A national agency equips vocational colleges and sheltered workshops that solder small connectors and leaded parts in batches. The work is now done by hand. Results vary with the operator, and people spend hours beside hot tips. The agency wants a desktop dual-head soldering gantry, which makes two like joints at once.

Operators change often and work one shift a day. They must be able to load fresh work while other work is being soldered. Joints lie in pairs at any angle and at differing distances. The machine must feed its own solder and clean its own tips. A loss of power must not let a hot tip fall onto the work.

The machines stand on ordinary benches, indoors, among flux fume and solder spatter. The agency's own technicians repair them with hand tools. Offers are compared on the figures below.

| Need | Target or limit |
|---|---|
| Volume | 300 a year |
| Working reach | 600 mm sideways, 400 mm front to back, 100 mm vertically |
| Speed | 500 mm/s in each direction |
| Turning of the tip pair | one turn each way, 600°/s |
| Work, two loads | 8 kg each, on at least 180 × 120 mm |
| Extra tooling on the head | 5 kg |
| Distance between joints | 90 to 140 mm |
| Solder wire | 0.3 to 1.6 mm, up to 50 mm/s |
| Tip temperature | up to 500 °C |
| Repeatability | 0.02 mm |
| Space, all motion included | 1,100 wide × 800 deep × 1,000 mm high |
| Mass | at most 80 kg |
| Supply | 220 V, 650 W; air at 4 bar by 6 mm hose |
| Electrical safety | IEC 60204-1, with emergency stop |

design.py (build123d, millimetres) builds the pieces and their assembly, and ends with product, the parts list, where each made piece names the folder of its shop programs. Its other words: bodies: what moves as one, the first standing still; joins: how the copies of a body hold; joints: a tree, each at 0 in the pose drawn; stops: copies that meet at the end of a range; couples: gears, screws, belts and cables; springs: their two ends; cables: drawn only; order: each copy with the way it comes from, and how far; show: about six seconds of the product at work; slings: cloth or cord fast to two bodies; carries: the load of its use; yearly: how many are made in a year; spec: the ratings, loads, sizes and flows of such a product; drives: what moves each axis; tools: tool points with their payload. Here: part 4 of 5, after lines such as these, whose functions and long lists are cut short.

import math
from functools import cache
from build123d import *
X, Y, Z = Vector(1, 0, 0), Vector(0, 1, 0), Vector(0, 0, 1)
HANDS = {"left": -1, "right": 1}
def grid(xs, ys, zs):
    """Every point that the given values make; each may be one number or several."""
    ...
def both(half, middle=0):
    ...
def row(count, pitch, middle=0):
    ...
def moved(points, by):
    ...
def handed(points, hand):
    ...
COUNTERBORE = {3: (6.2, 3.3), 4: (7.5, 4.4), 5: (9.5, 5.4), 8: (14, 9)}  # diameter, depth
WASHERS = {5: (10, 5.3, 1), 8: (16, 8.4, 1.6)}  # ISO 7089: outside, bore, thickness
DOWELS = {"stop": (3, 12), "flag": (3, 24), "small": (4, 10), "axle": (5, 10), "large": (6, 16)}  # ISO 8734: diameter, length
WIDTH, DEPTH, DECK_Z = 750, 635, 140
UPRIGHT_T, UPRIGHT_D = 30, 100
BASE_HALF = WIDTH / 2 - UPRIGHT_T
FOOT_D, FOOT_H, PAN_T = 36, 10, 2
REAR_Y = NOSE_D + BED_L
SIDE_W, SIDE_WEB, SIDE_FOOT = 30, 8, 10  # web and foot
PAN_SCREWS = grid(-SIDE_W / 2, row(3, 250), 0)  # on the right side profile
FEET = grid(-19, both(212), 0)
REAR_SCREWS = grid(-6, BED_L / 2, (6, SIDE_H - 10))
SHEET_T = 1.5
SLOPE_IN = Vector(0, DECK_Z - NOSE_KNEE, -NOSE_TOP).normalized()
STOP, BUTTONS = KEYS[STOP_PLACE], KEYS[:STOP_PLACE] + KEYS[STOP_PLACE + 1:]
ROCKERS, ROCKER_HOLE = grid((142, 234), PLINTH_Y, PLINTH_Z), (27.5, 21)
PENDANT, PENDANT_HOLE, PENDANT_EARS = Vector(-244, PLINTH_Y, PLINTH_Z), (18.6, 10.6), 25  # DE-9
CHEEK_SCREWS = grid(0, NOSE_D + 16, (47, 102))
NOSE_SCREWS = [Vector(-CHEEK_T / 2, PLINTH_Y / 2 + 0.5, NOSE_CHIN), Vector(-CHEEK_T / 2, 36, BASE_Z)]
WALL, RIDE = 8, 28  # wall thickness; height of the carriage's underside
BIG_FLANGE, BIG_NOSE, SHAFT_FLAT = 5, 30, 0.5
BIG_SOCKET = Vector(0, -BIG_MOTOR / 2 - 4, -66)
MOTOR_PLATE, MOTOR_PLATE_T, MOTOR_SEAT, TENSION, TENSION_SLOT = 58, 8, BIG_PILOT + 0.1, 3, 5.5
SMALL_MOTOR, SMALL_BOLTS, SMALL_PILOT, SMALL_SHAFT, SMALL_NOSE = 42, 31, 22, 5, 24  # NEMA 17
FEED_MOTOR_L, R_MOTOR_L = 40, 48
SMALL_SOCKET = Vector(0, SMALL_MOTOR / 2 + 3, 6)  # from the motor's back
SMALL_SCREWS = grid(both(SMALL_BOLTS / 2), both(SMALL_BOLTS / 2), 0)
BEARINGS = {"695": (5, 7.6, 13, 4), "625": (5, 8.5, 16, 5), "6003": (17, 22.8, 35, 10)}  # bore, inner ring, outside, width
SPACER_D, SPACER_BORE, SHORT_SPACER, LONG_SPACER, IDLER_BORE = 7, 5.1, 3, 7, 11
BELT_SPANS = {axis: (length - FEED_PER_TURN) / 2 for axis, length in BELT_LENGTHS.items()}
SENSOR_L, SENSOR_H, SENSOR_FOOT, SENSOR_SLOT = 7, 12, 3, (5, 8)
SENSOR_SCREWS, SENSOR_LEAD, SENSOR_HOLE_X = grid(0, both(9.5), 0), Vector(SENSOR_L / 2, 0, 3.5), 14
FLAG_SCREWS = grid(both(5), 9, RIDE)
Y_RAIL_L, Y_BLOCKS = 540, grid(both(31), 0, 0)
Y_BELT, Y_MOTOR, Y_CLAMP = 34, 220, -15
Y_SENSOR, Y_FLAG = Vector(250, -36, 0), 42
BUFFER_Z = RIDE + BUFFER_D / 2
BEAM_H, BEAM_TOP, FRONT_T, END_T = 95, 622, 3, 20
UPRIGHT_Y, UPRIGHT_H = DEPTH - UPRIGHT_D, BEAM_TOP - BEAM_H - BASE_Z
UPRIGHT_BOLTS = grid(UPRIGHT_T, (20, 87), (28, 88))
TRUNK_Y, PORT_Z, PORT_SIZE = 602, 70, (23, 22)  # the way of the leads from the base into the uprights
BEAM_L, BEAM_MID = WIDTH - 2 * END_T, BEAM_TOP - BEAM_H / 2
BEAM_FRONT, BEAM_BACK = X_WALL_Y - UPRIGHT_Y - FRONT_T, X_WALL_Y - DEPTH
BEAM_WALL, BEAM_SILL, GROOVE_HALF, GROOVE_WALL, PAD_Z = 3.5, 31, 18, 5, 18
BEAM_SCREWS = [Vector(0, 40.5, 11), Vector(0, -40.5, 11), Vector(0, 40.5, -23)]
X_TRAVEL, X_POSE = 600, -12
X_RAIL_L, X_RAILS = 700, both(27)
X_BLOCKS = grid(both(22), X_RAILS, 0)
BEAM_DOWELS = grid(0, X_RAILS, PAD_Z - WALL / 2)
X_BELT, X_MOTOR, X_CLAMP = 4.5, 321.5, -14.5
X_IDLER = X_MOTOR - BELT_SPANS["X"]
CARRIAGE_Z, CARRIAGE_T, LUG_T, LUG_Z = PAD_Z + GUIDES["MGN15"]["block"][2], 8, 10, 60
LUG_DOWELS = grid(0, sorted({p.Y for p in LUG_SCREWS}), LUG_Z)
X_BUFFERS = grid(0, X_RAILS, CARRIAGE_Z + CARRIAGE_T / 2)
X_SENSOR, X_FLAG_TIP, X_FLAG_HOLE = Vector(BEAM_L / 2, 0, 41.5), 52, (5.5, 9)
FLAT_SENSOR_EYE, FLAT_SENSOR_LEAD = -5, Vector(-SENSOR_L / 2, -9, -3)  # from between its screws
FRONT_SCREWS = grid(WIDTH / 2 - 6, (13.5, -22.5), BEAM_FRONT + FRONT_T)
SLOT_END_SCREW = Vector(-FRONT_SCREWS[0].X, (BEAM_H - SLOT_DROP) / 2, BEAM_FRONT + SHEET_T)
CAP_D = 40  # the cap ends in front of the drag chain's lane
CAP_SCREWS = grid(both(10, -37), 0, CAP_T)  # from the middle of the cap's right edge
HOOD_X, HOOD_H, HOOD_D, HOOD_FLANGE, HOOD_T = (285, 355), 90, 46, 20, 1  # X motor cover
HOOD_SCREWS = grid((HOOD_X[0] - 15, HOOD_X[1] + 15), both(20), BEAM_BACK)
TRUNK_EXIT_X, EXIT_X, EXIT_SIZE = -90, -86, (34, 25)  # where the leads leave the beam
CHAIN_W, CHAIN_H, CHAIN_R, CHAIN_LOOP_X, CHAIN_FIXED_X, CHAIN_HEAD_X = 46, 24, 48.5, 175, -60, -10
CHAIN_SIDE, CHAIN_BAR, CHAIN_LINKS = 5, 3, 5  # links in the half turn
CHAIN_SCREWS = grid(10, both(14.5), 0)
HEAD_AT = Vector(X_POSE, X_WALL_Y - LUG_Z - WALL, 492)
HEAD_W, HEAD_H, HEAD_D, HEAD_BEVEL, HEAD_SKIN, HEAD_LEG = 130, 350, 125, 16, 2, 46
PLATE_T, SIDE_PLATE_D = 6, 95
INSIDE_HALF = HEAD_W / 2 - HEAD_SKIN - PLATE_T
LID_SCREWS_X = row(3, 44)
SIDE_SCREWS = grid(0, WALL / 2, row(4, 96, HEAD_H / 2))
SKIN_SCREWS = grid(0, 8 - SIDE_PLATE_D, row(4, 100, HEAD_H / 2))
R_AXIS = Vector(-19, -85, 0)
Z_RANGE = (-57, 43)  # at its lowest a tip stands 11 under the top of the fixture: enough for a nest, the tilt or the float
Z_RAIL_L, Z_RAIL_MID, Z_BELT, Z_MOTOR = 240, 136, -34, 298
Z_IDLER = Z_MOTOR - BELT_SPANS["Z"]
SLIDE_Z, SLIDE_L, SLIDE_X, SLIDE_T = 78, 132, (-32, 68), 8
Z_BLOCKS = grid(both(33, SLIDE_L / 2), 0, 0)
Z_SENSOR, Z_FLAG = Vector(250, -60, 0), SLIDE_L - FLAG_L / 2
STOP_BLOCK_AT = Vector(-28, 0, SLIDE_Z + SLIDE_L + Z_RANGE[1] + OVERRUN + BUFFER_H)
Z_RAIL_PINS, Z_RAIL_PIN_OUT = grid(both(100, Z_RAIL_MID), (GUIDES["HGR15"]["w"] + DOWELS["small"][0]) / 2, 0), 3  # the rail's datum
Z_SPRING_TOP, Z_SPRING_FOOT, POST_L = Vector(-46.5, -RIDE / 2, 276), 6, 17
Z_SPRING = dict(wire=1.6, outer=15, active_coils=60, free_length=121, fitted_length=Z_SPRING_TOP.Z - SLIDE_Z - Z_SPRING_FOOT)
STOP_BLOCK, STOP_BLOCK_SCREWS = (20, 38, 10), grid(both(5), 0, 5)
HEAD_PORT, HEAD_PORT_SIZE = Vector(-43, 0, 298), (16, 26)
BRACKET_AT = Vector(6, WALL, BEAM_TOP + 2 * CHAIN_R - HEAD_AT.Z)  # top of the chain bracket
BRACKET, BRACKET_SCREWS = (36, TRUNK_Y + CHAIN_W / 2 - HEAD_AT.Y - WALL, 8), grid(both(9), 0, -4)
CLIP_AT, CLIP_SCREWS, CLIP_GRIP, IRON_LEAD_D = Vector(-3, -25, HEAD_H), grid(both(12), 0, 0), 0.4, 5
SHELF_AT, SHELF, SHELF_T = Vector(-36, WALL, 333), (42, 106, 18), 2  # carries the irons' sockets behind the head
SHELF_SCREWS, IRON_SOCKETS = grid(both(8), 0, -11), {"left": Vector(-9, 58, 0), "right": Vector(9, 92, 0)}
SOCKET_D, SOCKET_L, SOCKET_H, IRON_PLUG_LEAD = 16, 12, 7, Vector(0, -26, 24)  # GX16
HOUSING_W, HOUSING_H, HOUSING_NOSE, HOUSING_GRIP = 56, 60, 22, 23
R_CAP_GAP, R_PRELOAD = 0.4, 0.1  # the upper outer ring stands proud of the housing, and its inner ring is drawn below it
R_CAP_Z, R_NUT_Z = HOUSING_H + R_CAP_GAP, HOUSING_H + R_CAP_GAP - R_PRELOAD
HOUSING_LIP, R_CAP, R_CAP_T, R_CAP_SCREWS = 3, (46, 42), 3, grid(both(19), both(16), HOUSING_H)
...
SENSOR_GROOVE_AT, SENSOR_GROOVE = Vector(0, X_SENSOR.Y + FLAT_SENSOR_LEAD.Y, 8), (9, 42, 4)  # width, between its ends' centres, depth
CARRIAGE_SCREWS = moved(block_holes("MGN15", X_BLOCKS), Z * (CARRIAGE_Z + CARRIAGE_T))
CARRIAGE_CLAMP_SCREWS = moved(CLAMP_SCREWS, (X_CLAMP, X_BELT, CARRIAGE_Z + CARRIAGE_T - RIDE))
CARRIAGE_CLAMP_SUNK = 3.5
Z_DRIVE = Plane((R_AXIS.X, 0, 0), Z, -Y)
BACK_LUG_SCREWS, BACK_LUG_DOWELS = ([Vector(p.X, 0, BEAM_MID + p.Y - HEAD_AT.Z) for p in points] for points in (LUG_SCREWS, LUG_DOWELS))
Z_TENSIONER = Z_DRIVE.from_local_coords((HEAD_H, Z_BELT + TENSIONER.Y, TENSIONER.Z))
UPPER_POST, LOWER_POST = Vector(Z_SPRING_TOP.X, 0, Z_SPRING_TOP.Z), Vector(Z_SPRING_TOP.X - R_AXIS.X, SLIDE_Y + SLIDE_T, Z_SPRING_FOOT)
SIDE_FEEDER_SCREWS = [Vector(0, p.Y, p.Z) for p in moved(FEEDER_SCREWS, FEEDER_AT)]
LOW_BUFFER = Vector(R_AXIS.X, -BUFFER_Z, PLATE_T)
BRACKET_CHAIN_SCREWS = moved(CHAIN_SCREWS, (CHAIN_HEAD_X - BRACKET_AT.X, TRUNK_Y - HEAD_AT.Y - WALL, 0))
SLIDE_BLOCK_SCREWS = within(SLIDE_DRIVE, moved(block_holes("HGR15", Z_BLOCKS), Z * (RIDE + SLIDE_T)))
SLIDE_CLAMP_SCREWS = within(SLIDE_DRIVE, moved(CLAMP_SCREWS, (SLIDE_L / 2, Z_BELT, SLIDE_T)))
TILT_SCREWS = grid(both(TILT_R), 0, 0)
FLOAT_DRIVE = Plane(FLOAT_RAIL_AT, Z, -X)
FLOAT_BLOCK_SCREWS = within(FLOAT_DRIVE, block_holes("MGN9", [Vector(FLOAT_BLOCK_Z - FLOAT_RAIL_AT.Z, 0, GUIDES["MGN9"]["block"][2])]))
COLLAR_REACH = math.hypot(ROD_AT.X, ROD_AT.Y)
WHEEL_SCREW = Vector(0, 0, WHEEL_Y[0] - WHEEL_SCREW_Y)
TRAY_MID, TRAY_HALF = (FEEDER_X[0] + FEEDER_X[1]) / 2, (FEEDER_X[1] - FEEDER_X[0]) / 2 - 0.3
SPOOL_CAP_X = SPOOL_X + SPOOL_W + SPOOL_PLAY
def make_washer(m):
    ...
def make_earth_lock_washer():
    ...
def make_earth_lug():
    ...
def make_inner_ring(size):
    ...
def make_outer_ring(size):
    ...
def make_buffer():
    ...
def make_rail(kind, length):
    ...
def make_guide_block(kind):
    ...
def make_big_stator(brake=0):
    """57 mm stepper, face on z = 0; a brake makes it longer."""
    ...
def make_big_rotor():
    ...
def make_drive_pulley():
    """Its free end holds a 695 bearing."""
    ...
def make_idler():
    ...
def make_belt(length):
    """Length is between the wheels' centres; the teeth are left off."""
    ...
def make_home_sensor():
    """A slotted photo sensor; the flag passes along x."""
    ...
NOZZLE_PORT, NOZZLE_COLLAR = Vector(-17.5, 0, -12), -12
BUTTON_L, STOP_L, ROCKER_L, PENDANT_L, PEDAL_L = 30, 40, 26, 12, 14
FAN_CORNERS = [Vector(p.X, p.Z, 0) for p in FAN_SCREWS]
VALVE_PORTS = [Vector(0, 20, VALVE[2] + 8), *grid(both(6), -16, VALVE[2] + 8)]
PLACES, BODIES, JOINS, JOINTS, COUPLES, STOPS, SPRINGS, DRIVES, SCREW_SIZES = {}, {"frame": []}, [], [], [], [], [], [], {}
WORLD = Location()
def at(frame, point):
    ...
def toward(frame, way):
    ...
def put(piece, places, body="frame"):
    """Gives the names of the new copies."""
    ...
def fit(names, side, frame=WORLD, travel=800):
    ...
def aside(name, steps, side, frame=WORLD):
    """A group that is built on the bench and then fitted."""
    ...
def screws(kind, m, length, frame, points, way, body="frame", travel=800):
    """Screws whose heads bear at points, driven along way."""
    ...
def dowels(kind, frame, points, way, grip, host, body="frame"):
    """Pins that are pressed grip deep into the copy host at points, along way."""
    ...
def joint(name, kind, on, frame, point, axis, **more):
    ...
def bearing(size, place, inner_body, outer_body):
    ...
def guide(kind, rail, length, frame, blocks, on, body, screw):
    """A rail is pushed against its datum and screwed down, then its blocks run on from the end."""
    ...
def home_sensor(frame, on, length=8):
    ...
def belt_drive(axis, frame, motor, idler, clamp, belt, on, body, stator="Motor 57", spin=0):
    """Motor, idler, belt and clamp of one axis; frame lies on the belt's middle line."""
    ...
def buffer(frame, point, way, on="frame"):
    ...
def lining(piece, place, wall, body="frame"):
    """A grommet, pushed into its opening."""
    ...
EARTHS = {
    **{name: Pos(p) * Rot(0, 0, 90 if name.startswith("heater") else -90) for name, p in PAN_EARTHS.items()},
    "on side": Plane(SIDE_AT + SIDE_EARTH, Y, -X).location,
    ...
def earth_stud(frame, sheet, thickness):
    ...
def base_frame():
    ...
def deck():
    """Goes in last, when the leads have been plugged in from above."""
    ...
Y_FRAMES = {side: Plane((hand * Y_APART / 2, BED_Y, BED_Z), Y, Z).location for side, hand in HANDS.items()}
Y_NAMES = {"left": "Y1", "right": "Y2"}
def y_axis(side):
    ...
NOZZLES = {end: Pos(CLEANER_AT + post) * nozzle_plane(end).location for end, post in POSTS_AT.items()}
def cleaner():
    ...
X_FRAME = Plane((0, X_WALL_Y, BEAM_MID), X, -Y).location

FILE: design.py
def bridge():
    steps, frame, ride = [], X_FRAME, X_FRAME * Pos(X_POSE, 0, 0)
    joint("X", "slide", "frame", ride, (0, 0, CARRIAGE_Z), X, range=both(X_TRAVEL / 2, -X_POSE))
    for side, hand in HANDS.items():
        place, bolts = Pos(*handed([UPRIGHT_AT], hand)), handed(UPRIGHT_BOLTS, hand)
        seats = [place * p for p in facing(moved(bolts, -hand * X * (UPRIGHT_T + SIDE_WEB)), hand * X)]
        upright = put(f"Upright {side}", place)
        steps += [fit(upright, hand * X), dowels("small", place, handed(BRIDGE_DOWELS, hand), -Z, DOWEL_GRIP, upright),
                  screws("Cap", 8, 40, place, moved(bolts, -hand * X * COUNTERBORE[8][1]), -hand * X),
                  fit(put("Washer M8", seats), -hand * X, travel=60),
                  fit(put("Nut M8", [seat * Pos(0, 0, WASHERS[8][2]) for seat in seats]), -hand * X, travel=60),
                  lining("Port grommet", Plane((hand * (BASE_HALF - SIDE_WEB), TRUNK_Y, PORT_Z), Y, -hand * X).location, f"Side profile {side}")]
    girder, carriage = put("Beam", frame), put("X carriage", ride, "X")
    beam = [fit(girder, Z), lining("Beam grommet", Pos(EXIT_X, TRUNK_Y, BEAM_TOP), "Beam")]
    for v in X_RAILS:
        beam += guide("MGN15", "X rail", X_RAIL_L, frame * Pos(0, v, PAD_Z), [X_POSE + p.X for p in X_BLOCKS if p.Y == v], "frame", "X", 12)
    beam += belt_drive("X", frame * Pos(0, X_BELT, 0), X_MOTOR, X_IDLER, X_POSE + X_CLAMP, "X belt", "frame", "X")
    beam += [*aside("carriage unit", [fit(carriage, Z), dowels("flag", ride, [X_FLAG_AT + X * X_FLAG_TIP], -X, DOWELS["flag"][1], carriage, "X"),
                                      dowels("small", ride, LUG_DOWELS, -Z, DOWEL_GRIP, carriage, "X")], -Y),
             screws("Cap", 3, 8, ride, moved(CARRIAGE_SCREWS, -Z * COUNTERBORE[3][1]), -Z, "X"),
             screws("Cap", 3, 16, ride, moved(CARRIAGE_CLAMP_SCREWS, -Z * CARRIAGE_CLAMP_SUNK), -Z, "X")]
    bolts = []
    for side, hand in HANDS.items():
        place = frame * Pos(hand * BEAM_L / 2, 0, 0)
        end = [fit(put(f"Beam end {side}", place), Z), fit([n for p in X_BUFFERS for n in buffer(place, p, hand * X)], -hand * X)]
        if side == "right":
            end += [fit(put("Flat home sensor", frame * Pos(X_SENSOR)), -X), screws("Cap", 3, 8, place, moved(X_SENSOR_SCREWS, -X * SENSOR_FOOT), X)]
        beam += [dowels("small", place, BEAM_DOWELS, -hand * X, DOWEL_GRIP, girder), *aside(f"{side} beam end", end, hand * X),
                 screws("Cap", 5, 25, place, moved(BEAM_SCREWS, hand * X * (END_T - COUNTERBORE[5][1])), -hand * X)]
        bolts += [at(place, p) for p in handed(moved(END_BOLTS, -Y * COUNTERBORE[8][1]), hand)]
    beam += [screws("Cap", 4, 25, frame, [X_TENSIONER + X * (BEAM_L / 2 - COUNTERBORE[4][1])], -X),
             fit(put("Slot end", frame * Pos(0, 0, BEAM_FRONT)), -Y), screws("Button", 3, 6, frame, [SLOT_END_SCREW], -Z),
             fit(put("X motor cover", frame * Pos(0, 0, BEAM_BACK)), Y), screws("Button", 3, 5, frame, moved(HOOD_SCREWS, -Z * HOOD_T), Z)]
    cap = Pos(WIDTH / 2, UPRIGHT_Y + CAP_D / 2, BEAM_TOP)
    return steps + [*aside("beam unit", beam, Z), screws("Cap", 8, 100, WORLD, bolts, -Z), fit(put("Beam cap", cap), Z),
                    screws("Flat", 3, 8, cap, CAP_SCREWS, -Z)]


def beam_front():
    """Goes in from the right, behind the head."""
    return [fit(put("Beam front", X_FRAME * Pos(0, 0, BEAM_FRONT)), X),
            screws("Button", 3, 8, X_FRAME, [p for hand in HANDS.values() for p in handed(FRONT_SCREWS, hand)], -Z)]


HEAD = Pos(HEAD_AT)
Z_FRAME = HEAD * Z_DRIVE.location
SLIDE = HEAD * Pos(R_AXIS + Z * SLIDE_Z)
R_SENSOR_FRAME = SLIDE * Plane(R_SENSOR_AT - Y * R_SENSOR_BLOCK[1], -X, -Y).location
FEEDERS = {side: HEAD * Pos(*handed([FEEDER_AT], hand)) for side, hand in HANDS.items()}
IRONS = {side: SLIDE * Pos(x, IRON_Y, IRON_Z) for side, x in zip(HANDS, IRON_X)}


def z_axis():
    joint("Z", "slide", "X", Z_FRAME, (SLIDE_Z + SLIDE_L / 2, 0, RIDE), X, range=Z_RANGE)
    bracket, chain, stop, flag = HEAD * Pos(BRACKET_AT), Pos(CHAIN_FIXED_X, TRUNK_Y, BEAM_TOP), HEAD * Pos(STOP_BLOCK_AT), Z_FRAME * Pos(SLIDE_Z + Z_FLAG,
            Z_SENSOR.Y, 0)
    packer, shelf = SLIDE * Pos(R_SENSOR_AT), HEAD * Pos(SHELF_AT)
    plate, slide, sockets = put("Z back plate", HEAD, "X"), put("Z slide", SLIDE, "Z"), [shelf * Pos(p) for p in IRON_SOCKETS.values()]
    top, foot = at(HEAD, Z_SPRING_TOP), at(HEAD, Z_SPRING_TOP - Z * Z_SPRING["fitted_length"])
    spring = put("Z spring", Pos(foot), "X")
    SPRINGS.append({"copy": spring[0], "from": ["Z", foot], "to": ["X", top]})
    *rail, blocks = guide("HGR15", "Z rail", Z_RAIL_L, Z_FRAME * Pos(Z_RAIL_MID, 0, 0), [SLIDE_Z + p.X - Z_RAIL_MID for p in Z_BLOCKS], "X", "Z", 16)
    return [
        *aside("back plate unit", [
            fit(plate, Z), lining("Head grommet", HEAD * Plane(HEAD_PORT + Y * WALL, -X, Y).location, "Z back plate", "X"),
            dowels("small", Z_FRAME, Z_RAIL_PINS, -Z, DOWELS["small"][1] - Z_RAIL_PIN_OUT, plate, "X"),
            fit(put("Spring post", HEAD * facing([UPPER_POST], Y)[0], "X"), -Y),
            fit(put("Chain bracket", bracket, "X"), Y), screws("Button", 4, 16, bracket, moved(BRACKET_SCREWS, -Y * WALL), Y, "X"),
            *rail, *aside("stop block unit", [fit(put("Z stop block", stop, "X"), Z), fit(buffer(stop, (0, -BUFFER_Z, 0), Z, "X"), -Z)], -Y),
            screws("Cap", 3, 16, stop, moved(STOP_BLOCK_SCREWS, Y * WALL), -Y, "X")], -Y),
        screws("Button", 5, 16, HEAD, BACK_LUG_SCREWS, Y, "X"), {**blocks, "travel": 260},
        fit(put("Drag chain", chain), Y), screws("Button", 3, 6, chain, moved(CHAIN_SCREWS, Z * CHAIN_BAR), -Z),
        screws("Button", 3, 10, bracket, moved(BRACKET_CHAIN_SCREWS, Z * CHAIN_BAR), -Z, "X"),
        fit(put("Socket shelf", shelf, "X"), Y), screws("Button", 4, 8, shelf, moved(SHELF_SCREWS, Y * SHELF_T), -Y, "X"),
        fit(put("Iron socket", sockets, "X"), Z), fit(put("Socket nut", [p * Pos(0, 0, -SHELF_T - 3) for p in sockets], "X"), -Z, travel=40),
        *belt_drive("Z", Z_FRAME * Pos(0, Z_BELT, 0), Z_MOTOR, Z_IDLER, SLIDE_Z + SLIDE_L / 2, "Z belt", "X", "Z", "Brake motor 57", 180),
        *home_sensor(Z_FRAME * Pos(Z_SENSOR), "X"),
        *aside("slide unit", [fit(slide, Z), dowels("small", SLIDE, HOUSING_DOWELS, Y, DOWEL_GRIP, slide, "Z"),
                              fit(put("Spring post", SLIDE * facing([LOWER_POST], -Y)[0], "Z"), Y), fit(put("Home flag", flag, "Z"), Y),
                              screws("Button", 3, 6, flag, moved(FLAG_SCREWS, -Z * SHEET_T), Z, "Z"),
                              fit(put("R sensor block", packer, "Z"), -Y), *home_sensor(R_SENSOR_FRAME, "Z", 20)], -Y),
        screws("Cap", 4, 8, SLIDE, moved(SLIDE_BLOCK_SCREWS, Y * COUNTERBORE[4][1]), Y, "Z"),
        screws("Cap", 3, 10, SLIDE, moved(SLIDE_CLAMP_SCREWS, Y * COUNTERBORE[3][1]), Y, "Z"),
        fit(spring, -X, travel=100),
    ]


def r_axis():
    motor, wheel = SLIDE * Pos(R_MOTOR_AT), SLIDE * Pos(R_MOTOR_AT.X, R_MOTOR_AT.Y, 0)
    housing, shaft = put("R housing", SLIDE, "Z"), put("R shaft", SLIDE, "R")
    low, wide = bearing("6003", SLIDE, "R", "Z"), BEARINGS["6003"][3]
    high = put("Bearing 6003 inner", SLIDE * Pos(0, 0, R_NUT_Z - wide), "R") + put("Bearing 6003 outer", SLIDE * Pos(0, 0, R_CAP_Z - wide), "Z")
    unit = put("Long motor 42", motor * Rot(0, 0, 180), "Z") + put("Long motor 42 rotor", motor, "R motor")
    small, big = put("R motor pulley", wheel, "R motor"), put("R shaft pulley", SLIDE, "R")
    band = put("R belt", SLIDE * Rot(0, 0, math.degrees(math.atan2(R_MOTOR_AT.Y, R_MOTOR_AT.X))), "Z")
    JOINS.append([low[0], *shaft, "press"])  # the locknut clamps the upper inner ring, the cap both outer rings
    joint("R", "hinge", "Z", SLIDE, (0, 0, HOUSING_H / 2), Z, range=both(360))
    joint("R motor", "hinge", "Z", motor, (0, 0, 0), Z)
    COUPLES.append({"follows": "R motor", "drive": "R", "ratio": R_TEETH[1] / R_TEETH[0], "between": small + big, "belt": band[0]})
    DRIVES.append({"joint": "R", "by": unit, "rated": 1.9, "peak": 2.2, "speed": 600, "brake": False})  # 0.38 N m at 500 rpm, 0.45 when slow, by 5
    return [
        *aside("R unit", [
            fit(housing, Z), *aside("R shaft unit", [fit(shaft, Z), fit(low, Z)], Z), fit(put("R sleeve", SLIDE * Pos(0, 0, wide), "Z"), Z),
            fit(put("R spacer", SLIDE * Pos(0, 0, wide), "R"), Z), fit(high, Z),
            fit(put("R cap", SLIDE * Pos(0, 0, R_CAP_Z), "Z"), Z), screws("Button", 3, 8, SLIDE, moved(R_CAP_SCREWS, Z * (R_CAP_GAP + R_CAP_T)), -Z, "Z"),
            fit(put("Locknut", SLIDE * Pos(0, 0, R_NUT_Z), "R"), Z),
            *aside("R motor unit", [fit(unit, Z), fit(put("R motor plate", SLIDE * Pos(0, 0, HOUSING_H), "Z"), Z),
                                    screws("Flat", 3, 8, motor, moved(SMALL_SCREWS, Z * R_PLATE_T), -Z, "Z"),
                                    fit(small, Z), screws("Set", 3, 4, wheel, [(0, SHAFT_FLAT - SMALL_SHAFT / 2 - 4, R_SCREW_Z)], Y, "R motor")], Z),
            screws("Cap", 4, 12, SLIDE, moved(R_PLATE_SCREWS, Z * R_PLATE_T), -Z, "Z"),
            fit(big, Z), screws("Set", 4, 6, SLIDE, [(0, SHAFT_FLAT - SHAFT_END_D / 2 - 6, R_SCREW_Z)], Y, "R"), {"put": band, "in_place": "wound"},
            fit(put("Home disc", SLIDE * Pos(0, 0, R_TOP), "R"), Z), screws("Button", 3, 6, SLIDE, moved(DISC_SCREWS, Z * (R_TOP + SHEET_T)), -Z, "R")], -Y),
        screws("Cap", 4, 30, SLIDE, moved(HOUSING_SCREWS, -Y * HOUSING_GRIP), Y, "Z"),
    ]


def feeder(side):
    """One feeder and its spindle, on a side plate of the head."""
    frame, hand = FEEDERS[side], HANDS[side]
    feed, lever, roller = f"feed {side}", f"lever {side}", f"roller {side}"
    own = frame * Rot(0, 0, 0 if hand > 0 else 180)
    motor, wall = frame * Plane((0, FEEDER_T, 0), X, -Y).location, HEAD * Pos(hand * (INSIDE_HALF + PLATE_T / 2), 0, 0)
    wheel_at, knob_at = (motor * Pos(0, 0, FEEDER_T - y) for y in WHEEL_Y)
    pivot, pinch, pin, watch, wire = handed([LEVER_PIVOT, PINCH_AT, LEVER_PIN, WATCH_AT, WIRE_AT], hand)
    axle = frame * facing([(pivot.X, -LEVER_PLAY - LEVER_T, 0)], Y)[0]
    unit, plate = put("Motor 42", motor, "X") + put("Motor 42 rotor", motor, feed), put(f"Feeder plate {side}", frame, "X")
    wheel, arm = put("Feed wheel", wheel_at, feed), put("Pinch lever", Location(at(frame, pivot + Y * PINCH_AT.Y), own.orientation), lever)
    rings, dowel = bearing("625", axle * Pos(0, 0, SHORT_SPACER), lever, roller), dowels("stop", frame, [pin], Y, 6, plate, "X")
    spring, seat = put("Pinch spring", frame * facing([pinch], -hand * X)[0], "X"), pinch + hand * X * PINCH_SPRING["fitted_length"]
    joint(feed, "hinge", "X", motor, (0, 0, 0), hand * -Z)
    joint(lever, "hinge", "X", frame, pivot + Y * PINCH_AT.Y, -hand * Y, range=[0, LEVER_OPEN])
    joint(roller, "hinge", lever, axle, (0, 0, SHORT_SPACER), hand * -Z)
    COUPLES.append({"follows": roller, "drive": feed, "between": [rings[1], *wheel], "friction": True})
    STOPS.extend([{"joint": lever, "at": 0, "between": [rings[1], *wheel]}, {"joint": lever, "at": LEVER_OPEN, "between": arm + dowel["put"]}])
    SPRINGS.append({"copy": spring[0], "from": [lever, at(frame, pinch)], "to": ["X", at(frame, seat)]})
    DRIVES.append({"joint": feed, "by": unit, "rated": 0.3, "peak": 0.35, "speed": 240, "brake": False})
    flat, stack = SHAFT_FLAT - SMALL_SHAFT / 2 - 6, SHORT_SPACER + BEARINGS["625"][3]
    steps = [
        fit(plate, Z), dowel, fit(unit, Y), screws("Flat", 3, 12, motor, moved(SMALL_SCREWS, Z * FEEDER_T), -Z, "X"),
        fit(wheel, -Y), screws("Set", 3, 6, wheel_at, [WHEEL_SCREW + Y * flat], Y, feed), fit(put("Feed knob", knob_at, feed), -Y),
        screws("Set", 3, 4, knob_at, [(0, -WHEEL_SPIGOT / 2 - 4, KNOB_T / 2 - 0.3)], Y, feed),
        fit(put("Wire sensor", frame * Pos(watch) * Rot(0, 0 if hand > 0 else 180, 0), "X"), -Y),
        screws("Button", 5, 16, frame, moved(WATCH_SCREWS, watch - Y * WATCH_T), Y, "X"),
        *aside(f"{side} lever unit", [fit(arm, Z), fit(put("Short spacer", axle, lever), -Y), fit(rings, -Y),
                                      fit(put("Short spacer", axle * Pos(0, 0, stack), lever), -Y),
                                      screws("Button", 5, 16, axle, [(0, 0, stack + SHORT_SPACER)], -Z, lever)], hand * X),
        fit(put("Lever pivot", frame * facing([pivot - Y * (LEVER_T + 2 * LEVER_PLAY)], Y)[0], "X"), -Y),
        fit(put(f"Feeder outlet {side}", frame, "X"), -Z), screws("Cap", 3, 20, frame, handed(moved(OUTLET_SCREWS, Y * (COUNTERBORE[3][1] - OUTLET_D)), hand),
                                                                  Y, "X"),
        fit(put("Tube fitting", frame * facing([wire + Z * OUTLET_Z[0]], Z)[0], "X"), -Z), fit(spring, hand * X),
        screws("Cap", 3, 30, frame, [seat], -hand * X, "X"),
        fit(put("Flux tray", frame * Pos(hand * TRAY_MID, 0, 0), "X"), -Y),
        screws("Button", 3, 6, frame, handed(moved(TRAY_SCREWS, -Z * TRAY_T), hand), Z, "X"),
        fit(put("Z side plate", wall, "X"), -hand * X), screws("Button", 4, 12, wall, moved(SIDE_FEEDER_SCREWS, -hand * X * PLATE_T / 2), hand * X, "X"),
        fit(put("Spindle", SPINDLES[side], "X"), hand * X), screws("Cap", 6, 16, SPINDLES[side], [(0, 0, -PLATE_T)], Z, "X"),
    ]
    return [*aside(f"{side} side unit", steps, hand * X), screws("Button", 4, 12, wall, moved(SIDE_SCREWS, hand * X * PLATE_T / 2), -hand * X, "X")]


SPINDLES = {side: HEAD * facing(handed([SPINDLE_AT], hand), -hand * X)[0] for side, hand in HANDS.items()}


def head_covers():
    clip, spindle = HEAD * Pos(CLIP_AT), SPINDLES["left"]
    steps = [*aside("bottom plate unit", [fit(put("Z bottom plate", HEAD, "X"), Z), fit(buffer(HEAD, LOW_BUFFER, -Z, "X"), Z)], -Z),
             screws("Cap", 4, 12, HEAD, grid(LID_SCREWS_X, WALL / 2, 0), Z, "X", 200),
             fit(put("Z top plate", HEAD * Pos(0, 0, HEAD_H - PLATE_T), "X"), Z), screws("Button", 4, 12, HEAD, grid(LID_SCREWS_X, WALL / 2, HEAD_H), -Z, "X"),
             screws("Cap", 4, 30, HEAD, [Z_TENSIONER], -Z, "X"), fit(put("Iron plug", [HEAD * Pos(SHELF_AT + p) for p in IRON_SOCKETS.values()], "X"), Z),
             fit(put("Lead clip", clip, "X"), Z), screws("Button", 3, 8, clip, moved(CLIP_SCREWS, Z * 2), -Z, "X"), fit(put("Z cover", HEAD, "X"), -Y)]
    steps[1] = {"put": steps[1]["put"], "path": [[0, 0, -125], [0, -600, 0]]}
    steps += [screws("Button", 3, 6, HEAD, moved(SKIN_SCREWS, hand * X * HEAD_W / 2), -hand * X, "X") for hand in HANDS.values()]
    joint("spool", "hinge", "X", spindle, (0, 0, SPOOL_X), Z)
    return steps + [fit(put("Spool spacer", spindle * Pos(0, 0, SPINDLE_ROOT[1]), "X"), -X),
                    fit(put("Spool", spindle * Pos(0, 0, SPOOL_X), "spool") + put("Solder coil", spindle * Pos(0, 0, SPOOL_X + SPOOL_FLANGE), "spool"), -X),
                    fit(put("Spool cap", spindle * Pos(0, 0, SPOOL_CAP_X), "X"), -X),
                    screws("Cap", 5, 12, spindle, [(0, 0, SPINDLE_L + SPOOL_CAP_END)], -Z, "X")]


SWIVEL_DOWN = NEEDLE_WAY.rotate(Axis.Y, 90)
SWIVEL_AT = NEEDLE_AIM - SWIVEL_DOWN * SWIVEL_ARM + NEEDLE_WAY * ((ROD_AT.X - SWIVEL_ARM - NEEDLE_AIM.X + SWIVEL_DOWN.X * SWIVEL_ARM) / NEEDLE_WAY.X)


def iron_bracket(side):
    frame, body = IRONS[side], f"float {side}"
    seat = frame * Pos(DISC_AT + Y * TILT_T)
    collar = frame * Pos(0, 0, COLLAR_Z) * Rot(0, 0, math.degrees(math.atan2(ROD_AT.Y, ROD_AT.X)))
    on_rod, on_needle = frame * Pos(SWIVEL_AT + Y * SWIVEL), frame * Plane(SWIVEL_AT, SWIVEL_DOWN, NEEDLE_WAY).location
    plate, holder, cap, iron = put("Tilt plate", frame, "R"), put("Iron holder", frame, body), put("Iron cap", frame, body), put("Iron", frame, body)
    spring, pin = put("Float spring", frame * Pos(FLOAT_PIN), "R"), put("Float pin", frame * Pos(FLOAT_PIN + Z * LEG_TOP), body)
    JOINS.extend([[*holder, *iron, "clamp"], [*cap, *iron, "clamp"]])
    joint(body, "slide", "R", frame, FLOAT_RAIL_AT, Z, range=[0, FLOAT])
    STOPS.extend([{"joint": body, "at": 0, "between": pin + plate}, {"joint": body, "at": FLOAT, "between": holder + plate}])
    SPRINGS.append({"copy": spring[0], "from": [body, at(frame, FLOAT_PIN)], "to": ["R", at(frame, FLOAT_PIN + Z * LEG_KNEE)]})
    tip = SWIVEL_ARM + ROD_D / 2
    return [
        *aside(f"{side} bracket", [
            fit(plate, Z), *guide("MGN9", "Float rail", FLOAT_RAIL_L, frame * FLOAT_DRIVE.location, [FLOAT_BLOCK_Z - FLOAT_RAIL_AT.Z], "R", body, 8),
            fit(put("Float plate", frame, body), -X), screws("Cap", 3, 8, frame, moved(FLOAT_BLOCK_SCREWS, -X * FLOAT_PLATE_T), X, body),
            fit(spring, X), fit(holder, -Z), screws("Cap", 3, 8, frame, moved(FLOAT_PLATE_SCREWS, X * (COUNTERBORE[3][1] - FLOAT_PLATE_T)), X, body),
            fit(pin, Z),
            fit(put("Bracket seat", seat, "R"), Y), screws("Cap", 4, 12, seat, moved(TILT_SCREWS, -Y * TILT_T), Y, "R"),
            fit(iron, -Y), fit(cap, -Y), screws("Cap", 3, 16, frame, moved(HOLDER_SCREWS, Y * COUNTERBORE[3][1]), Y, body),
            fit(put("Guide collar", collar, body), -Z), screws("Set", 3, 4, collar, [(-BARREL_D / 2 - 4, 0, COLLAR_T / 2)], X, body),
            fit(put("Iron tip", frame, body), -Z), fit(put("Sleeve nut", frame, body), -Z),
            fit(put("Guide rod", frame * Pos(ROD_AT), body), -Z), screws("Cap", 3, 6, collar, [(COLLAR_REACH + ROD_D / 2 + 6, 0, COLLAR_T / 2)], -X, body),
            fit(put("Swivel block", on_rod, body), -Z), screws("Cap", 3, 6, on_rod, [(tip + 6, 0, 0)], -X, body),
            fit(put("Swivel block", on_needle, body), -Y), screws("Cap", 3, 22, on_needle, [(0, -SWIVEL / 2, 0)], Y, body),
            fit(put("Lock nut", [on_rod * p for p in facing([(0, SWIVEL / 2, 0)], -Y)], body), Y),
            fit(put("Needle", frame * Plane(NEEDLE_AIM, SWIVEL_DOWN, NEEDLE_WAY).location, body), NEEDLE_WAY),
            screws("Set", 3, 4, on_needle, [(tip + 4, 0, 0)], -X, body)], -Y),
        screws("Cap", 4, 16, seat, [(0, SEAT_T + BAR_T, 0)], -Y, "R"),
    ]


def crossbar():
    frame = SLIDE * Pos(0, 0, BAR_Z)
    bar, hub = put("Crossbar", frame, "R"), put("Crossbar hub", frame, "R")
    JOINS.extend([[*bar, "R shaft-1", "clamp"], [*hub, "R shaft-1", "clamp"]])
    return [fit(hub, Y), fit(bar, -Y), screws("Cap", 4, 25, frame, HUB_SCREWS, Y, "R"), *iron_bracket("left"), *iron_bracket("right")]


def panel_part(piece, nut_piece, places):
    """A round panel part and the nut behind the sheet."""
    return [fit(put(piece, places), Z, places[0]), fit(put(nut_piece, [p * Pos(0, 0, -SHEET_T - 3) for p in places]), -Z, places[0], 40)]


def nose():
    steps = []
    for side, hand in HANDS.items():
        place = Pos(hand * BASE_HALF, 0, 0)
        steps += [fit(put(f"Nose cheek {side}", place), -Y), screws("Flat", 5, 16, place, CHEEK_SCREWS, -hand * X)]
    panel, socket = put("Nose panel", WORLD), Plane(PENDANT, X, -Y).location
    rockers = put("Rocker switch", [Plane(p, X, -Y).location for p in ROCKERS])
    JOINS.extend([rocker, *panel, "snap"] for rocker in rockers)
    unit = [fit(panel, Z), *panel_part("Push button", "Button nut", facing(BUTTONS, SLOPE_IN)),
            *panel_part("Stop button", "Stop nut", facing([STOP], SLOPE_IN)), fit(rockers, -Y),
            fit(put("Pendant socket", socket), Y), fit(put("Jack screw", [socket * Pos(x, 0, 0) for x in both(PENDANT_EARS / 2)]), -Y),
            *earth_stud(EARTHS["on nose"], panel, SHEET_T)]
    return steps + [*aside("nose unit", unit, -Y), screws("Button", 3, 8, WORLD,
                                                          [p for hand in HANDS.values() for p in handed(moved(NOSE_SCREWS, X * BASE_HALF), hand)], Z)]


def electrics():
    pan, board = put("Floor pan", WORLD), BOARD_FRAME * Pos(0, 0, BOARD_LIFT)
    nuts = put("Clinch nut", facing(moved(PAN_THREADS + moved(VALVE_SCREWS, VALVE_AT), -Z * PAN_T), Z))
    posts = put("Standoff", [Pos(p) for p in moved(BOARD_POSTS, -Z * PAN_T)])
    JOINS.extend([name, *pan, "press"] for name in nuts + posts)  # clinched
    cases = [*put("Heater control", [Pos(p) for p in HEATERS_AT]), *put("Stop relay", Pos(RELAY_AT)), *put("Air valve", Pos(VALVE_AT)),
             *put("Power supply", Pos(SUPPLY_AT))]
    for axis, place in DRIVERS_AT.items():
        cases += put("Large driver" if DRIVER_SIZES[axis] == BIG_DRIVER else "Small driver", Pos(place))
    tray = [fit(pan, Z), fit(nuts + posts, -Z), fit(cases, Z), screws("Cap", 3, 8, WORLD, moved(PAN_THREADS, Z * DRIVER_FOOT), -Z),
            screws("Cap", 3, 30, Pos(VALVE_AT), moved(VALVE_SCREWS, Z * VALVE[2]), -Z),
            screws("Button", 4, 6, Pos(SUPPLY_AT), moved(SUPPLY_SCREWS, -Z * PAN_T), Z),
            *[step for name in PAN_EARTHS for step in earth_stud(EARTHS[name], pan, PAN_T)],
            fit(put("Motion board", board), Z), screws("Button", 3, 6, board, moved(BOARD_SCREWS, Z * BOARD[2]), -Z)]
    under = [[p for hand in HANDS.values() for p in handed(moved(points, SIDE_AT - Z * PAN_T), hand)] for points in (PAN_SCREWS, FEET, REAR_SCREWS)]
    fan = Plane(FAN_AT, X, -Y).location
    inlet, pedal, regulator = (Plane(p + Y * SHEET_T, -X, Y).location for p in (INLET_AT, PEDAL_AT, REGULATOR_AT))
    panel, grommets = put("Rear panel", Pos(0, REAR_Y, 0)), put("Hose grommet", facing(HOSE_HOLES, -Y))
    JOINS.extend([grommet, *panel, "snap"] for grommet in grommets)
    rear = [fit(panel, Z), *earth_stud(EARTHS["on rear"], panel, SHEET_T), fit(grommets, Y), fit(put("Fan", fan), -Y),
            screws("Button", 4, 30, fan, moved(FAN_CORNERS, -Z * SHEET_T), Z),
            fit(put("Nut M4", [fan * Pos(p + Z * FAN[1]) for p in FAN_CORNERS]), -Y),
            fit(put("Mains inlet", inlet), Y), screws("Button", 3, 8, inlet, moved(INLET_SCREWS, Z * 3), -Z),
            fit(put("Nut M3", [inlet * p for p in facing(moved(INLET_SCREWS, -Z * SHEET_T), Z)]), -Y),
            *panel_part("Pedal socket", "Pedal nut", [pedal]), fit(put("Air regulator", regulator), Y),
            screws("Button", 4, 8, Pos(REGULATOR_AT), REGULATOR_SCREWS, Y)]
    return [*aside("electrics", tray, -Z), screws("Button", 4, 10, WORLD, under[0], Z), fit(put("Foot", [Pos(p) for p in under[1]]), -Z),
            *aside("rear unit", rear, Y), screws("Button", 4, 10, WORLD, moved(under[2], (0, SHEET_T, PAN_T)), -Y)]


# Every screw, set screw and plain nut is set with medium threadlocker, except those that the user adjusts and the earth connections.
ORDER = [*base_frame(), *y_axis("left"), *y_axis("right"), *cleaner(), *bridge(), *z_axis(), *r_axis(), *feeder("left"), *feeder("right"), *head_covers(),
         *crossbar(), *beam_front(), *nose(), *electrics(), *deck()]


# ================================================================ cables, hoses and solder tubes
BEND = 3.55  # bend radius over diameter
BLACK, GREY, EARTH, HOSE, PTFE = "black rubber", "#6b6e72 plastic", "#9db52a plastic", "#9fc4e8 plastic", "#dfe3e8 plastic"


def laid(d, *corners, body="frame", frame=WORLD):
    """Straight runs between corners (x, y, z) or (x, y, z, bend radius)."""
    points = [at(frame, tuple(c)[:3]) for c in corners]
    ways = [(b - a).normalized() for a, b in zip(points, points[1:])]
    way = [[body, points[0], ways[0]]]
    for corner, point, before, after in zip(corners[1:], points[1:], ways, ways[1:]):
        reach = (*corner, BEND * d)[3] * math.tan(math.radians(before.get_angle(after)) / 2)
        way += [[body, point - before * reach, before], [body, point + after * reach, after]]
    way.append([body, points[-1], ways[-1]])
    return [p for p, following in zip(way, way[1:]) if (following[1] - p[1]).length > 0.5] + way[-1:]


def hung(before, points, after, body="X"):
    """A free lead that runs smoothly from one laid stretch to the next."""
    line = [before[-1][1], *map(Vector, points), after[0][1]]
    return before + [[body, p, ((c - p).normalized() + (p - a).normalized()).normalized()] for a, p, c in zip(line, line[1:], line[2:])] + after


def cable(d, finish, through):
    return {"d": d, "finish": finish, "through": through}


def run(d, finish, *corners, **where):
    return cable(d, finish, laid(d, *corners, **where))

def plug(name, z):
    """A board's plug, and the corner above it."""
    x, y, top = at(BOARD_FRAME, BOARD_PLUGS[name] + Z * (BOARD_LIFT + BOARD[2]))
    return [(x, y, top), (x, y, z)]


def terminal(axis, which, x=0):
    """A driver's plug: -1 signals, 0 supply, 1 motor."""
    _, long, h = DRIVER_SIZES[axis]
    return DRIVERS_AT[axis] + Vector(x, which * long / 2, h + TERMINAL / 2)


def motor_lead(axis, z):
    """From a driver down to a lane that passes under the rear cross member."""
    start = terminal(axis, 1)
    return [start, start + Y * 19, (start.X, start.Y + 19, z)]


def home_lead(name, x, z, lane_x, lane_y):
    """From the board, round the rear of the drivers, to the line x."""
    start = plug(name, z)
    return [*start, (lane_x, start[0][1], z), (lane_x, lane_y, z), (x, lane_y, z)]


TRUNK_PITCH, RISER_X, DUCT_Z = 5.2, 361, 560
CHAIN_Z = BEAM_TOP + CHAIN_H / 2
TRUNK = [(-BASE_HALF + 18, PORT_Z), (-RISER_X, PORT_Z), (-RISER_X, DUCT_Z), (TRUNK_EXIT_X, DUCT_Z), (TRUNK_EXIT_X, CHAIN_Z), (CHAIN_LOOP_X, CHAIN_Z)]
TRUNK_SLOTS = dict(zip(("home Z", "Z", "iron left", "iron right", "feed right", "R", "home R", "feed left"),
                       [(dy, side) for side in both(TRUNK_PITCH / 2) for dy in row(4, TRUNK_PITCH)]))


def trunk(name, d, start, *on_head):
    """From the base up the left upright, along the beam and through the drag chain; on_head goes on from its end."""
    dy, side = TRUNK_SLOTS[name]
    y, radius = TRUNK_Y + dy, CHAIN_R - side
    path = [(x, y, z, 3.7 * TRUNK_PITCH) for x, z in beside(TRUNK, side)]
    fixed = laid(d, *start, (start[-1][0], y, start[-1][2]), *path[1:])
    middle = Vector(CHAIN_LOOP_X, y, CHAIN_Z + CHAIN_R)
    loop = [[body, middle - Z.rotate(Axis.Y, -a) * radius, X.rotate(Axis.Y, -a)] for body, a in (("frame", 60), ("X", 120))]
    top = middle + Z * radius - HEAD_AT
    return fixed + loop + laid(d, top, *[(c[0], top.Y if c[1] is None else c[1], top.Z if c[2] is None else c[2]) for c in on_head], body="X", frame=HEAD)


def lane(name, x, y):
    """The level on which a lead comes to the trunk."""
    return (x, y, PORT_Z - TRUNK_SLOTS[name][1])


def to_trunk(name, x, z, *start):
    """Along the floor under the rear cross member, then up to the trunk's level."""
    return [*start, (x, 525, z), lane(name, x, 565)]


R_LEAD_LOOP = [(20, -60, 294), (42, -80, 281), (22, -106, 268), (-6, -106, 256), (-20, -82, 243), (0, -60, 229), (26, -72, 210)]
HOME_LEAD_LOOP = [(-47, -95, 245), (-48, -78, 228), (-46, -61, 245), (-42, -78, 262), (-38, -95, 245), (-38, -80, 221), (-44, -54, 208)]


def head_leads():
    """The two leads to the Z slide each hang in a loop, which gives them the whole stroke."""
    port, socket = HEAD_PORT, FEEDER_AT + Vector(0, FEEDER_T + FEED_MOTOR_L - SMALL_SOCKET.Z, SMALL_SOCKET.Y + 3)
    z_socket = at(Z_DRIVE.location, (Z_MOTOR, Z_BELT - BIG_SOCKET.Y + 4, 0))
    z_home = at(Z_DRIVE.location, Z_SENSOR + SENSOR_LEAD)
    hole = z_home.Z - SENSOR_LEAD.X + SENSOR_HOLE_X
    r_socket, r_home = R_MOTOR_AT + Vector(0, -SMALL_SOCKET.Y, SMALL_SOCKET.Z - R_MOTOR_L + 5), at(R_SENSOR_FRAME, SENSOR_LEAD)
    leads = [
        cable(5, GREY, trunk("Z", 5, to_trunk("Z", -306, 40, *motor_lead("Z", 40), (-306, terminal("Z", 1).Y + 19, 40)), (-62, None, None), (-62, None, z_socket.Z),
                             (z_socket.X, None, z_socket.Z))),
        cable(3, BLACK, trunk("home Z", 3, to_trunk("home Z", -313, 50, *home_lead("home Z", -313, 50, -120, 468)), (-35, None, None), (-35, None, hole),
                              (-35, 30, hole),
                              (z_home.X, 30, hole), (z_home.X, z_home.Y, hole), tuple(z_home))),
        cable(4, GREY, hung(trunk("R", 4, to_trunk("R", DRIVERS_AT["R"].X, 34, *motor_lead("R", 34)), (-85, None, None), (-85, None, port.Z + 4),
                                  (-85, 40, port.Z + 4),
                             (port.X, 40, port.Z + 4), (port.X, -70, port.Z + 4), (port.X + 30, -70, port.Z + 4)),
                            moved(R_LEAD_LOOP, HEAD_AT), laid(4, r_socket + Z * 70, r_socket, body="Z", frame=SLIDE))),
        cable(3, BLACK, hung(trunk("home R", 3, to_trunk("home R", -243, 45, *home_lead("home R", -243, 45, -126, 462)), (-92, None, None), (-92, None, port.Z - 4),
                                   (-92, 34, port.Z - 4),
                              (port.X, 34, port.Z - 4), (port.X, -95, port.Z - 4), (port.X, -95, port.Z - 24)),
                             moved(HOME_LEAD_LOOP, HEAD_AT), laid(3, r_home + Vector(-22, 0, 25), r_home - X * 22, r_home, body="Z"))),
    ]
    for side in HANDS:
        name, end = f"feed {side}", handed([socket], HANDS[side])[0]
        way = [(end.X, None, None), (end.X, 25, None), (end.X, 25, end.Z + 22)] if side == "left" else [(-28, None, None), (-28, 45, None), (end.X, 45, None),
                (end.X, 45, end.Z + 22)]
        leads.append(cable(4, GREY, trunk(name, 4, to_trunk(name, DRIVERS_AT[name].X, 34, *motor_lead(name, 34)), *way, (end.X, end.Y, end.Z + 22), tuple(end))))
        eye = handed([FEEDER_AT + WATCH_AT], HANDS[side])[0]
        leads.append(run(2.5, BLACK, eye, (eye.X, end.Y - 5, eye.Z), (eye.X, end.Y - 5, end.Z), body="X", frame=HEAD))
    return leads


IRON_BOW = [(-13, 403, 863), (-7, 366, 845), (16, 320, 803), (44, 266, 739), (59, 240, 694), (59, 232, 643), (44, 246, 585), (30, 288, 528)]
IRON_DROP = {"left": [(-8, 348, 465), (-49, 366, 442)], "right": [(17, 358, 461)]}


def iron_leads():
    """Fixed leads run from the heater controls to the sockets behind the head. Each iron's own cord goes from its plug over the top of the head,
    and down its front in one bow, which is the slack for Z and R."""
    leads = []
    for (side, hand), heater, (turn, y, x), rise in zip(HANDS.items(), HEATERS_AT, ((64, 476, -212), (71, 484, -205)), (-48, -28)):
        name, apart, socket = f"iron {side}", hand * TRUNK_PITCH / 2, SHELF_AT + IRON_SOCKETS[side]
        start = heater + Vector(-HEATER[0] / 2, 30, 10)
        floor = to_trunk(name, x, start.Z, start, (turn, start.Y, start.Z), (turn, y, start.Z), (x, y, start.Z))
        leads.append(cable(IRON_LEAD_D, GREY, trunk(name, IRON_LEAD_D, floor, (rise, None, None), (rise, None, 268), tuple(socket - Z * 28),
                                                    tuple(socket - Z * SOCKET_L))))
        clip, cord = CLIP_AT + Vector(apart, 0, (IRON_LEAD_D - CLIP_GRIP) / 2), socket + IRON_PLUG_LEAD
        way = laid(IRON_LEAD_D, cord, cord - Y * 11, (clip.X, cord.Y - 38, cord.Z), *[(clip.X, 2, cord.Z)] * (side == "right"), clip + Y * 9, clip - Y * 9,
                   body="X", frame=HEAD)
        bow = moved([(-15, 435, 858), *IRON_BOW], X * apart) + IRON_DROP[side]
        leads.append(cable(IRON_LEAD_D, BLACK, hung(way, bow,
                                                    laid(IRON_LEAD_D, (0, 0, IRON_LEAD_Z + 6), (0, 0, IRON_LEAD_Z), body=f"float {side}", frame=IRONS[side]))))
    return leads


TUBE_WAYS = {
    "left": ([(-144, 453, 615), (-135, 462, 563), (-117, 476, 499)],
             [(-96, 479, 403), (-82, 459, 335), (-69, 429, 289), (-50, 365, 280), (-51, 323, 270), (-34, 295, 266), (-9, 292, 275), (6, 315, 291),
              (3, 361, 286)]),
    "right": ([(116, 452, 614), (104, 466, 561), (76, 492, 484)],
              [(60, 504, 433), (58, 502, 380), (79, 480, 335), (118, 447, 316), (146, 395, 318), (150, 322, 327), (133, 302, 322), (102, 307, 314),
               (82, 364, 286)]),
}


def solder_tubes():
    tubes = []
    for side, hand in HANDS.items():
        mouth, socket = handed([WIRE_AT], hand)[0] + Z * (OUTLET_Z[0] - FITTING_L), NEEDLE_AIM + NEEDLE_WAY * NEEDLE_L
        way = hung(laid(TUBE_D, mouth, mouth - Z * 8, body="X", frame=FEEDERS[side]), TUBE_WAYS[side][0] + TUBE_WAYS[side][1],
                   laid(TUBE_D, socket + NEEDLE_WAY, socket, body=f"float {side}", frame=IRONS[side]))
        for point in way[2 + len(TUBE_WAYS[side][0]):-2]:
            point[0] = "Z"
        tubes.append(cable(TUBE_D, PTFE, way))
    wire = at(FEEDERS["left"], handed([WIRE_AT], -1)[0])
    spindle = HEAD_AT + SPINDLE_AT
    wound = (wire.X, spindle.Y - SPOOL_WOUND / 2 + 0.6, spindle.Z - 7)
    return tubes + [run(WIRE_D, "#b9b6a8 steel", wound, wire + Z * (WATCH_AT.Z + 6), wire + Z * (OUTLET_Z[0] - FITTING_L), body="X")]


def base_motor_leads():
    leads = []
    for side, axis in Y_NAMES.items():
        socket = at(Y_FRAMES[side], BIG_SOCKET + Vector(Y_MOTOR - 7, Y_BELT, -WALL - MOTOR_PLATE_T))
        leads.append(run(5, GREY, *motor_lead(axis, socket.Z), (DRIVERS_AT[axis].X, 500, socket.Z), (socket.X, 500, socket.Z), socket))
        eye = at(Y_FRAMES[side], Y_SENSOR + SENSOR_LEAD)
        hole, start = eye.Y - SENSOR_LEAD.X + SENSOR_HOLE_X, plug(f"home {axis}", 58 if side == "left" else 92)
        x, y, level = start[1]
        way = [(-112, y, level), (-112, hole - 30, level), (eye.X, hole, level + 24)] if side == "left" else \
              [(eye.X, y, level), (eye.X, 465, level), (eye.X, 465, 58), (eye.X, hole, 58)]
        leads.append(run(3, BLACK, *start, *way, (eye.X, hole, eye.Z), eye))
    socket = at(X_FRAME, BIG_SOCKET + Vector(X_MOTOR, X_BELT, -WALL - MOTOR_PLATE_T + 7))
    rise = TRUNK_Y - 4
    leads.append(run(5, GREY, *motor_lead("X", 44), (DRIVERS_AT["X"].X, 510, 44), (300, 510, 44), (300, 560, PORT_Z), (300, rise, PORT_Z),
                     (RISER_X, rise, PORT_Z), (RISER_X, rise, socket.Z - 1), (socket.X, rise, socket.Z - 1), socket - Z))
    eye, start = at(X_FRAME, X_SENSOR + FLAT_SENSOR_LEAD), plug("home X", 87)
    groove = BEAM_L / 2 + SENSOR_GROOVE[2] / 2
    leads.append(run(3, BLACK, *start, (292, start[0][1], 87), (292, 470, 87), (292, 470, 54), (292, 530, 54), (292, 570, PORT_Z), (292, TRUNK_Y + 4, PORT_Z),
                     (RISER_X, TRUNK_Y + 4, PORT_Z), (RISER_X, TRUNK_Y + 4, eye.Z), (groove, 590, eye.Z), (groove, 564, eye.Z), (eye.X, 550, eye.Z), eye))
    return leads


STEP_LANES = {"feed left": (-100, 322), "R": (-106, 316), "feed right": (-112, 310), "Z": (-118, 150)}  # x along, y across


def control_leads():
    leads = []
    for axis in DRIVERS_AT:
        end = terminal(axis, -1)
        start = plug(f"step {axis}", end.Z)
        way = [(end.X, 318 if axis == "Y2" else start[0][1], end.Z)]
        if axis in STEP_LANES:
            x, y = STEP_LANES[axis]
            way = [(x, start[0][1], end.Z), (x, y, end.Z), (end.X, y, end.Z)]
        leads.append(run(3, BLACK, *start, *way, end))
    *chain, last = [(terminal(axis, 0, 7), terminal(axis, 0, -7)) for axis in DRIVERS_AT]
    leads += [run(4, BLACK, out, into) for (_, out), (into, _) in zip(chain, chain[1:])]
    leads.append(run(4, BLACK, chain[-1][1], chain[-1][1] - X * 18, (chain[-1][1].X - 18, last[1].Y, last[1].Z), last[1]))
    for name, axis, z, x in (("brake", "Z", 98, -215), ("wire left", "feed left", 98, -206), ("wire right", "feed right", 102, -272)):
        end, start = terminal(axis, 1) + Vector(0, -7, TERMINAL / 2), plug(name, z)
        leads.append(run(2.5, BLACK, *start, (x, start[0][1], z), (x, end.Y - 30, z), (end.X, end.Y, z), end))
    for side, heater in zip(HANDS, HEATERS_AT):
        start, end = plug(f"heater {side}", 58), heater + Vector(-HEATER[0] / 2, -37, 46)
        leads.append(run(3, BLACK, *start, *[(64, y, 58) for y in (start[0][1], end.Y) if side == "right"], end))
    start, end = plug("valve", 40), VALVE_AT + Vector(-VALVE[0] / 2, 0, 12)
    leads.append(run(3, BLACK, *start, (-76, start[0][1], 40), (-76, 515, 40), (-76, end.Y, end.Z), end))
    start, end = plug("relay", 40), RELAY_AT + Vector(-RELAY[0] / 2, -12, 28)
    leads.append(run(3, BLACK, *start, (200, start[0][1], 40), (220, end.Y, 40), end))
    behind = {**{f"button {n + 1}": p + SLOPE_IN * BUTTON_L for n, p in enumerate(BUTTONS)}, "stop": STOP + SLOPE_IN * STOP_L}
    for n, (name, end) in enumerate(behind.items()):
        start, x, y = plug(name, 56), 5 * n - 80, 76 + 5 * n
        leads.append(run(3, BLACK, *start, (x, start[0][1], 56), (x, y, 56), (end.X - 14, y, 56), end + SLOPE_IN * 18, end))
    start, end = plug("pendant", 36), PENDANT + Y * PENDANT_L
    leads.append(run(4, GREY, *start, (-90, start[0][1], 36), (-90, 150, 36), (end.X, 70, end.Z), end))
    start, end = plug("pedal", PEDAL_AT.Z), PEDAL_AT + Y * (SHEET_T - PEDAL_L)
    return leads + [run(3, BLACK, *start, (78, start[0][1], end.Z), (78, 474, end.Z), (end.X, 474, end.Z), end)]


def supply_leads():
    inlet, level = INLET_AT + Y * (SHEET_T - INLET[1]), SUPPLY_AT.Z + 15
    power, heat = moved(ROCKERS, Y * ROCKER_L)
    posts = grid(row(7, 14, SUPPLY_AT.X), SUPPLY_AT.Y - SUPPLY[1] / 2 - 8, level)
    relay = RELAY_AT + Vector(0, RELAY[1] / 2, 15)
    lug = {name: at(frame, (0, LUG_L, 2.2)) for name, frame in EARTHS.items()}
    low = lug["inlet"].Z
    board, first = plug("supply", 46), terminal("Y2", 0, 7)
    leads = [
        run(5, BLACK, inlet, (inlet.X, 555, inlet.Z), (327, 555, 38), (327, 112, 38), (power.X - 8, 112, 38), (power.X - 8, 62, power.Z), power - X * 8),
        run(4, BLACK, power, (power.X, 72, power.Z), (power.X, 96, 22), (posts[6].X, 96, 22), (posts[6].X, 200, level), posts[6]),
        run(4, BLACK, power + X * 8, power + Vector(8, 22, 0), heat + Vector(-8, 22, 0), heat - X * 8),
        run(2.5, EARTH, inlet + Vector(15, 0, -9), (inlet.X + 15, lug["inlet"].Y, inlet.Z - 9), (inlet.X + 15, lug["inlet"].Y, low), lug["inlet"]),
        run(2.5, EARTH, lug["supply"], lug["supply"] + X * 30, (318, lug["supply"].Y, 26), (318, 220, 34), (posts[5].X, 220, 34), posts[5] - Y * 6, posts[5]),
        run(2.5, EARTH, lug["nose"], lug["nose"] + X * 30, (323, lug["nose"].Y, 26), (323, 100, 26), (322, 60, 36), lug["on nose"] + X * 16, lug["on nose"]),
        run(2.5, EARTH, lug["frame"], lug["frame"] + X * 12, (258, 524, 50), (258, lug["on frame"].Y, lug["on frame"].Z), lug["on frame"]),
        run(2.5, EARTH, lug["side"], lug["side"] + X * 30, (308, 540, 46), lug["on side"] - Z * 16, lug["on side"]),
        run(2.5, EARTH, lug["rear"], lug["rear"] + X * 12, (258, 600, low), (REAR_EARTH_AT.X, 600, 24), lug["on rear"] - Z * 22, lug["on rear"]),
        run(4, BLACK, posts[2], (posts[2].X, relay.Y, level)),
        run(4, BLACK, posts[1], (posts[1].X, 208, level), (198, 208, level), (198, 150, level), (198, 122, 46), (board[0][0], 122, 46), *board[::-1]),
        run(4, BLACK, RELAY_AT + Z * RELAY[2], (RELAY_AT.X, RELAY_AT.Y, 98), (RELAY_AT.X, first.Y, 98), (110, first.Y, 98), (72, first.Y, first.Z), first),
        run(2.5, BLACK, posts[0], (posts[0].X, 222, level), (194, 222, level), (194, 464, level), (185, 490, 38), (45, 490, 38), (20, 520, 34), (0, 570, 61),
            FAN_AT + Vector(0, -FAN[1], -9)),
    ]
    for (side, hand), heater, x in zip(HANDS.items(), HEATERS_AT, (0, 8)):
        cord, earth = (heater + Vector(HEATER[0] / 2, y, z) for y, z in ((-30, 40), (30, 50)))
        stud = lug[f"heater {side}"]
        leads += [run(4, BLACK, heat + X * x, (heat.X + x, 68, heat.Z), (heat.X + x, 104, cord.Z - 4), (206 + x, 135, cord.Z), (206 + x, cord.Y, cord.Z), cord),
                  run(2.5, EARTH, stud, *[(204 - 3 * hand, y, z) for y, z in ((stud.Y, low), (stud.Y, earth.Z), (earth.Y, earth.Z))], earth)]
    return leads


HOSE_ENDS = [(3, 11, 90), (9, 62, 26)]  # front, rear: height over the deck, straight run out of the elbow, and how far behind it the deck is reached


def air_hoses():
    feed, *outlets = moved(VALVE_PORTS, VALVE_AT)
    spigot = REGULATOR_AT + Y * (SHEET_T - 11.5)
    hoses = [run(HOSE_D, HOSE, spigot, spigot - Y * 20, (feed.X, feed.Y, spigot.Z), feed)]
    x = 2.5 - BASE_HALF
    for outlet, hole, nozzle, (over, drop, behind) in zip(outlets, HOSE_HOLES, NOZZLES.values(), HOSE_ENDS):
        end, rear, z = at(nozzle, NOZZLE_PORT), DEPTH + 14 + over, DECK_Z + over
        under, level = end - toward(nozzle, Z) * drop, 77 + over
        hoses.append(run(HOSE_D, HOSE, outlet, (outlet.X, outlet.Y, level), (-120, 520, level), (-260, 520, level), (hole.X + 15, 590, hole.Z - 8),
                         (hole.X, 615, hole.Z), (hole.X, rear, hole.Z), (x, rear, z), (x, under.Y + behind, z), under, end))
    return hoses


# Supply rails
#   220 V, 3 A: inlet with a T5A fuse, power rocker, then the 24 V supply and the heater rocker; each lead is drawn as one, with both its cores
#   earth, 1.5 mm2: inlet to the floor pan, and from a stud each to the supply, both heater controls, nose panel, rear panel, rear cross member
#     and right side profile; the other pieces of base and bridge are screwed together on bare lands; a core of each iron's lead earths its tip
#   24 V, 14.6 A: power supply, to the motion board (0.8 A), the fan and the stop relay
#   24 V, 12 A switched: stop relay, from driver to driver (1.5 mm2)
#   5 V, 0.3 A: converter on the motion board, for its logic, the step signals, the sensors and the pendant
#   24 V AC, 6.3 A, twice: heater controls, to the irons
# Loads and inputs
#   Y1, Y2 motors, 4 A: large drivers, 4 x 0.75 mm2 along the floor pan
#   X motor, 4 A: large driver, 4 x 0.75 mm2 up the right upright
#   Z motor, 4 A, and its brake, 0.17 A: large driver and the board's brake output, 6 x 0.5 mm2 through the drag chain
#   R motor, 2 A: small driver, 4 x 0.34 mm2 through the drag chain, and in a loop to the Z slide
#   feed motors, 1.5 A, and wire sensors: small drivers and the board's wire inputs, 7 x 0.25 mm2 through the drag chain
#   the brake's and the wire sensors' cores share their motors' cables, and part from them at the drivers' plugs
#   irons (heater, thermocouple, earth): heater controls, 5-core leads through the drag chain to the sockets behind the head
#   heater controls: enable and RS-485 from the board; the pendant sets and shows each temperature, and no wire is fed to a cold or failed iron
#   drivers: step, direction and alarm; on an alarm the board drops the brake and the stop relay
#   home sensors X, Y1, Y2, Z, R: board inputs, 3 x 0.14 mm2; the steppers run open loop at 3200 steps a turn (0.019 mm), with no encoders
#   stop button, two NC contacts: one feeds the stop relay's coil, both heater enables and the air valve, the other the brake, which a 15 V clamp
#     drops in 30 ms; the board reads the button and the relay's output, and does not start again if the relay's contact has stuck
#   four buttons, pedal and pendant: board inputs; air valve, 0.13 A: board output; fan, 0.08 A: straight from the supply
#   plugs on the board: JST XH for the 5 V signals, PH for the 24 V outputs, VH for the stop button alone
CABLES = [*supply_leads(), *control_leads(), *base_motor_leads(), *head_leads(), *iron_leads(), *solder_tubes(), *air_hoses()]


def copies(piece, shape):
    return [place * shape for place in PLACES[piece]]


if __name__ == "__main__":
    assembly = Compound(children=[
        *copies("Cross member", make_cross_member()),  # Cross member
        *copies("Earth lug", make_earth_lug()),  # Earth lug
        *copies("Earth lock washer", make_earth_lock_washer()),  # Earth lock washer
        *copies("Side profile left", make_side_profile_left()),  # Side profile left
        *copies("Side profile right", make_side_profile_right()),  # Side profile right
        *copies("Y bed", make_y_bed()),  # Y bed
        *copies("Middle plank", make_middle_plank()),  # Middle plank
        *copies("Outer plank", make_outer_plank()),  # Outer plank
        *copies("Y rail", make_rail("HGR15", Y_RAIL_L)),  # Y rail
        *copies("Block HGR15", make_guide_block("HGR15")),  # Block HGR15
        *copies("Motor 57", make_big_stator()),  # Motor 57
        *copies("Motor 57 rotor", make_big_rotor()),  # Motor 57 rotor
        *copies("Drive pulley", make_drive_pulley()),  # Drive pulley
        *copies("Idler", make_idler()),  # Idler
        *copies("Belt clamp", make_belt_clamp()),  # Belt clamp
        *copies("Bearing 695 inner", make_inner_ring("695")),  # Bearing 695 inner
        *copies("Bearing 695 outer", make_outer_ring("695")),  # Bearing 695 outer
        *copies("Y belt", make_belt(BELT_SPANS["Y"])),  # Y belt
        *copies("Motor plate", make_motor_plate()),  # Motor plate
        *copies("Pulley bridge", make_pulley_bridge()),  # Pulley bridge
        *copies("Washer M5", make_washer(5)),  # Washer M5
        *copies("Short spacer", make_short_spacer()),  # Short spacer
        *copies("Long spacer", make_long_spacer()),  # Long spacer
        *copies("Belt jaw", make_belt_jaw()),  # Belt jaw
        *copies("Home sensor", make_home_sensor()),  # Home sensor
        *copies("Y end block", make_y_end_block()),  # Y end block
        *copies("Buffer", make_buffer()),  # Buffer
        *copies("Y saddle", make_y_saddle()),  # Y saddle
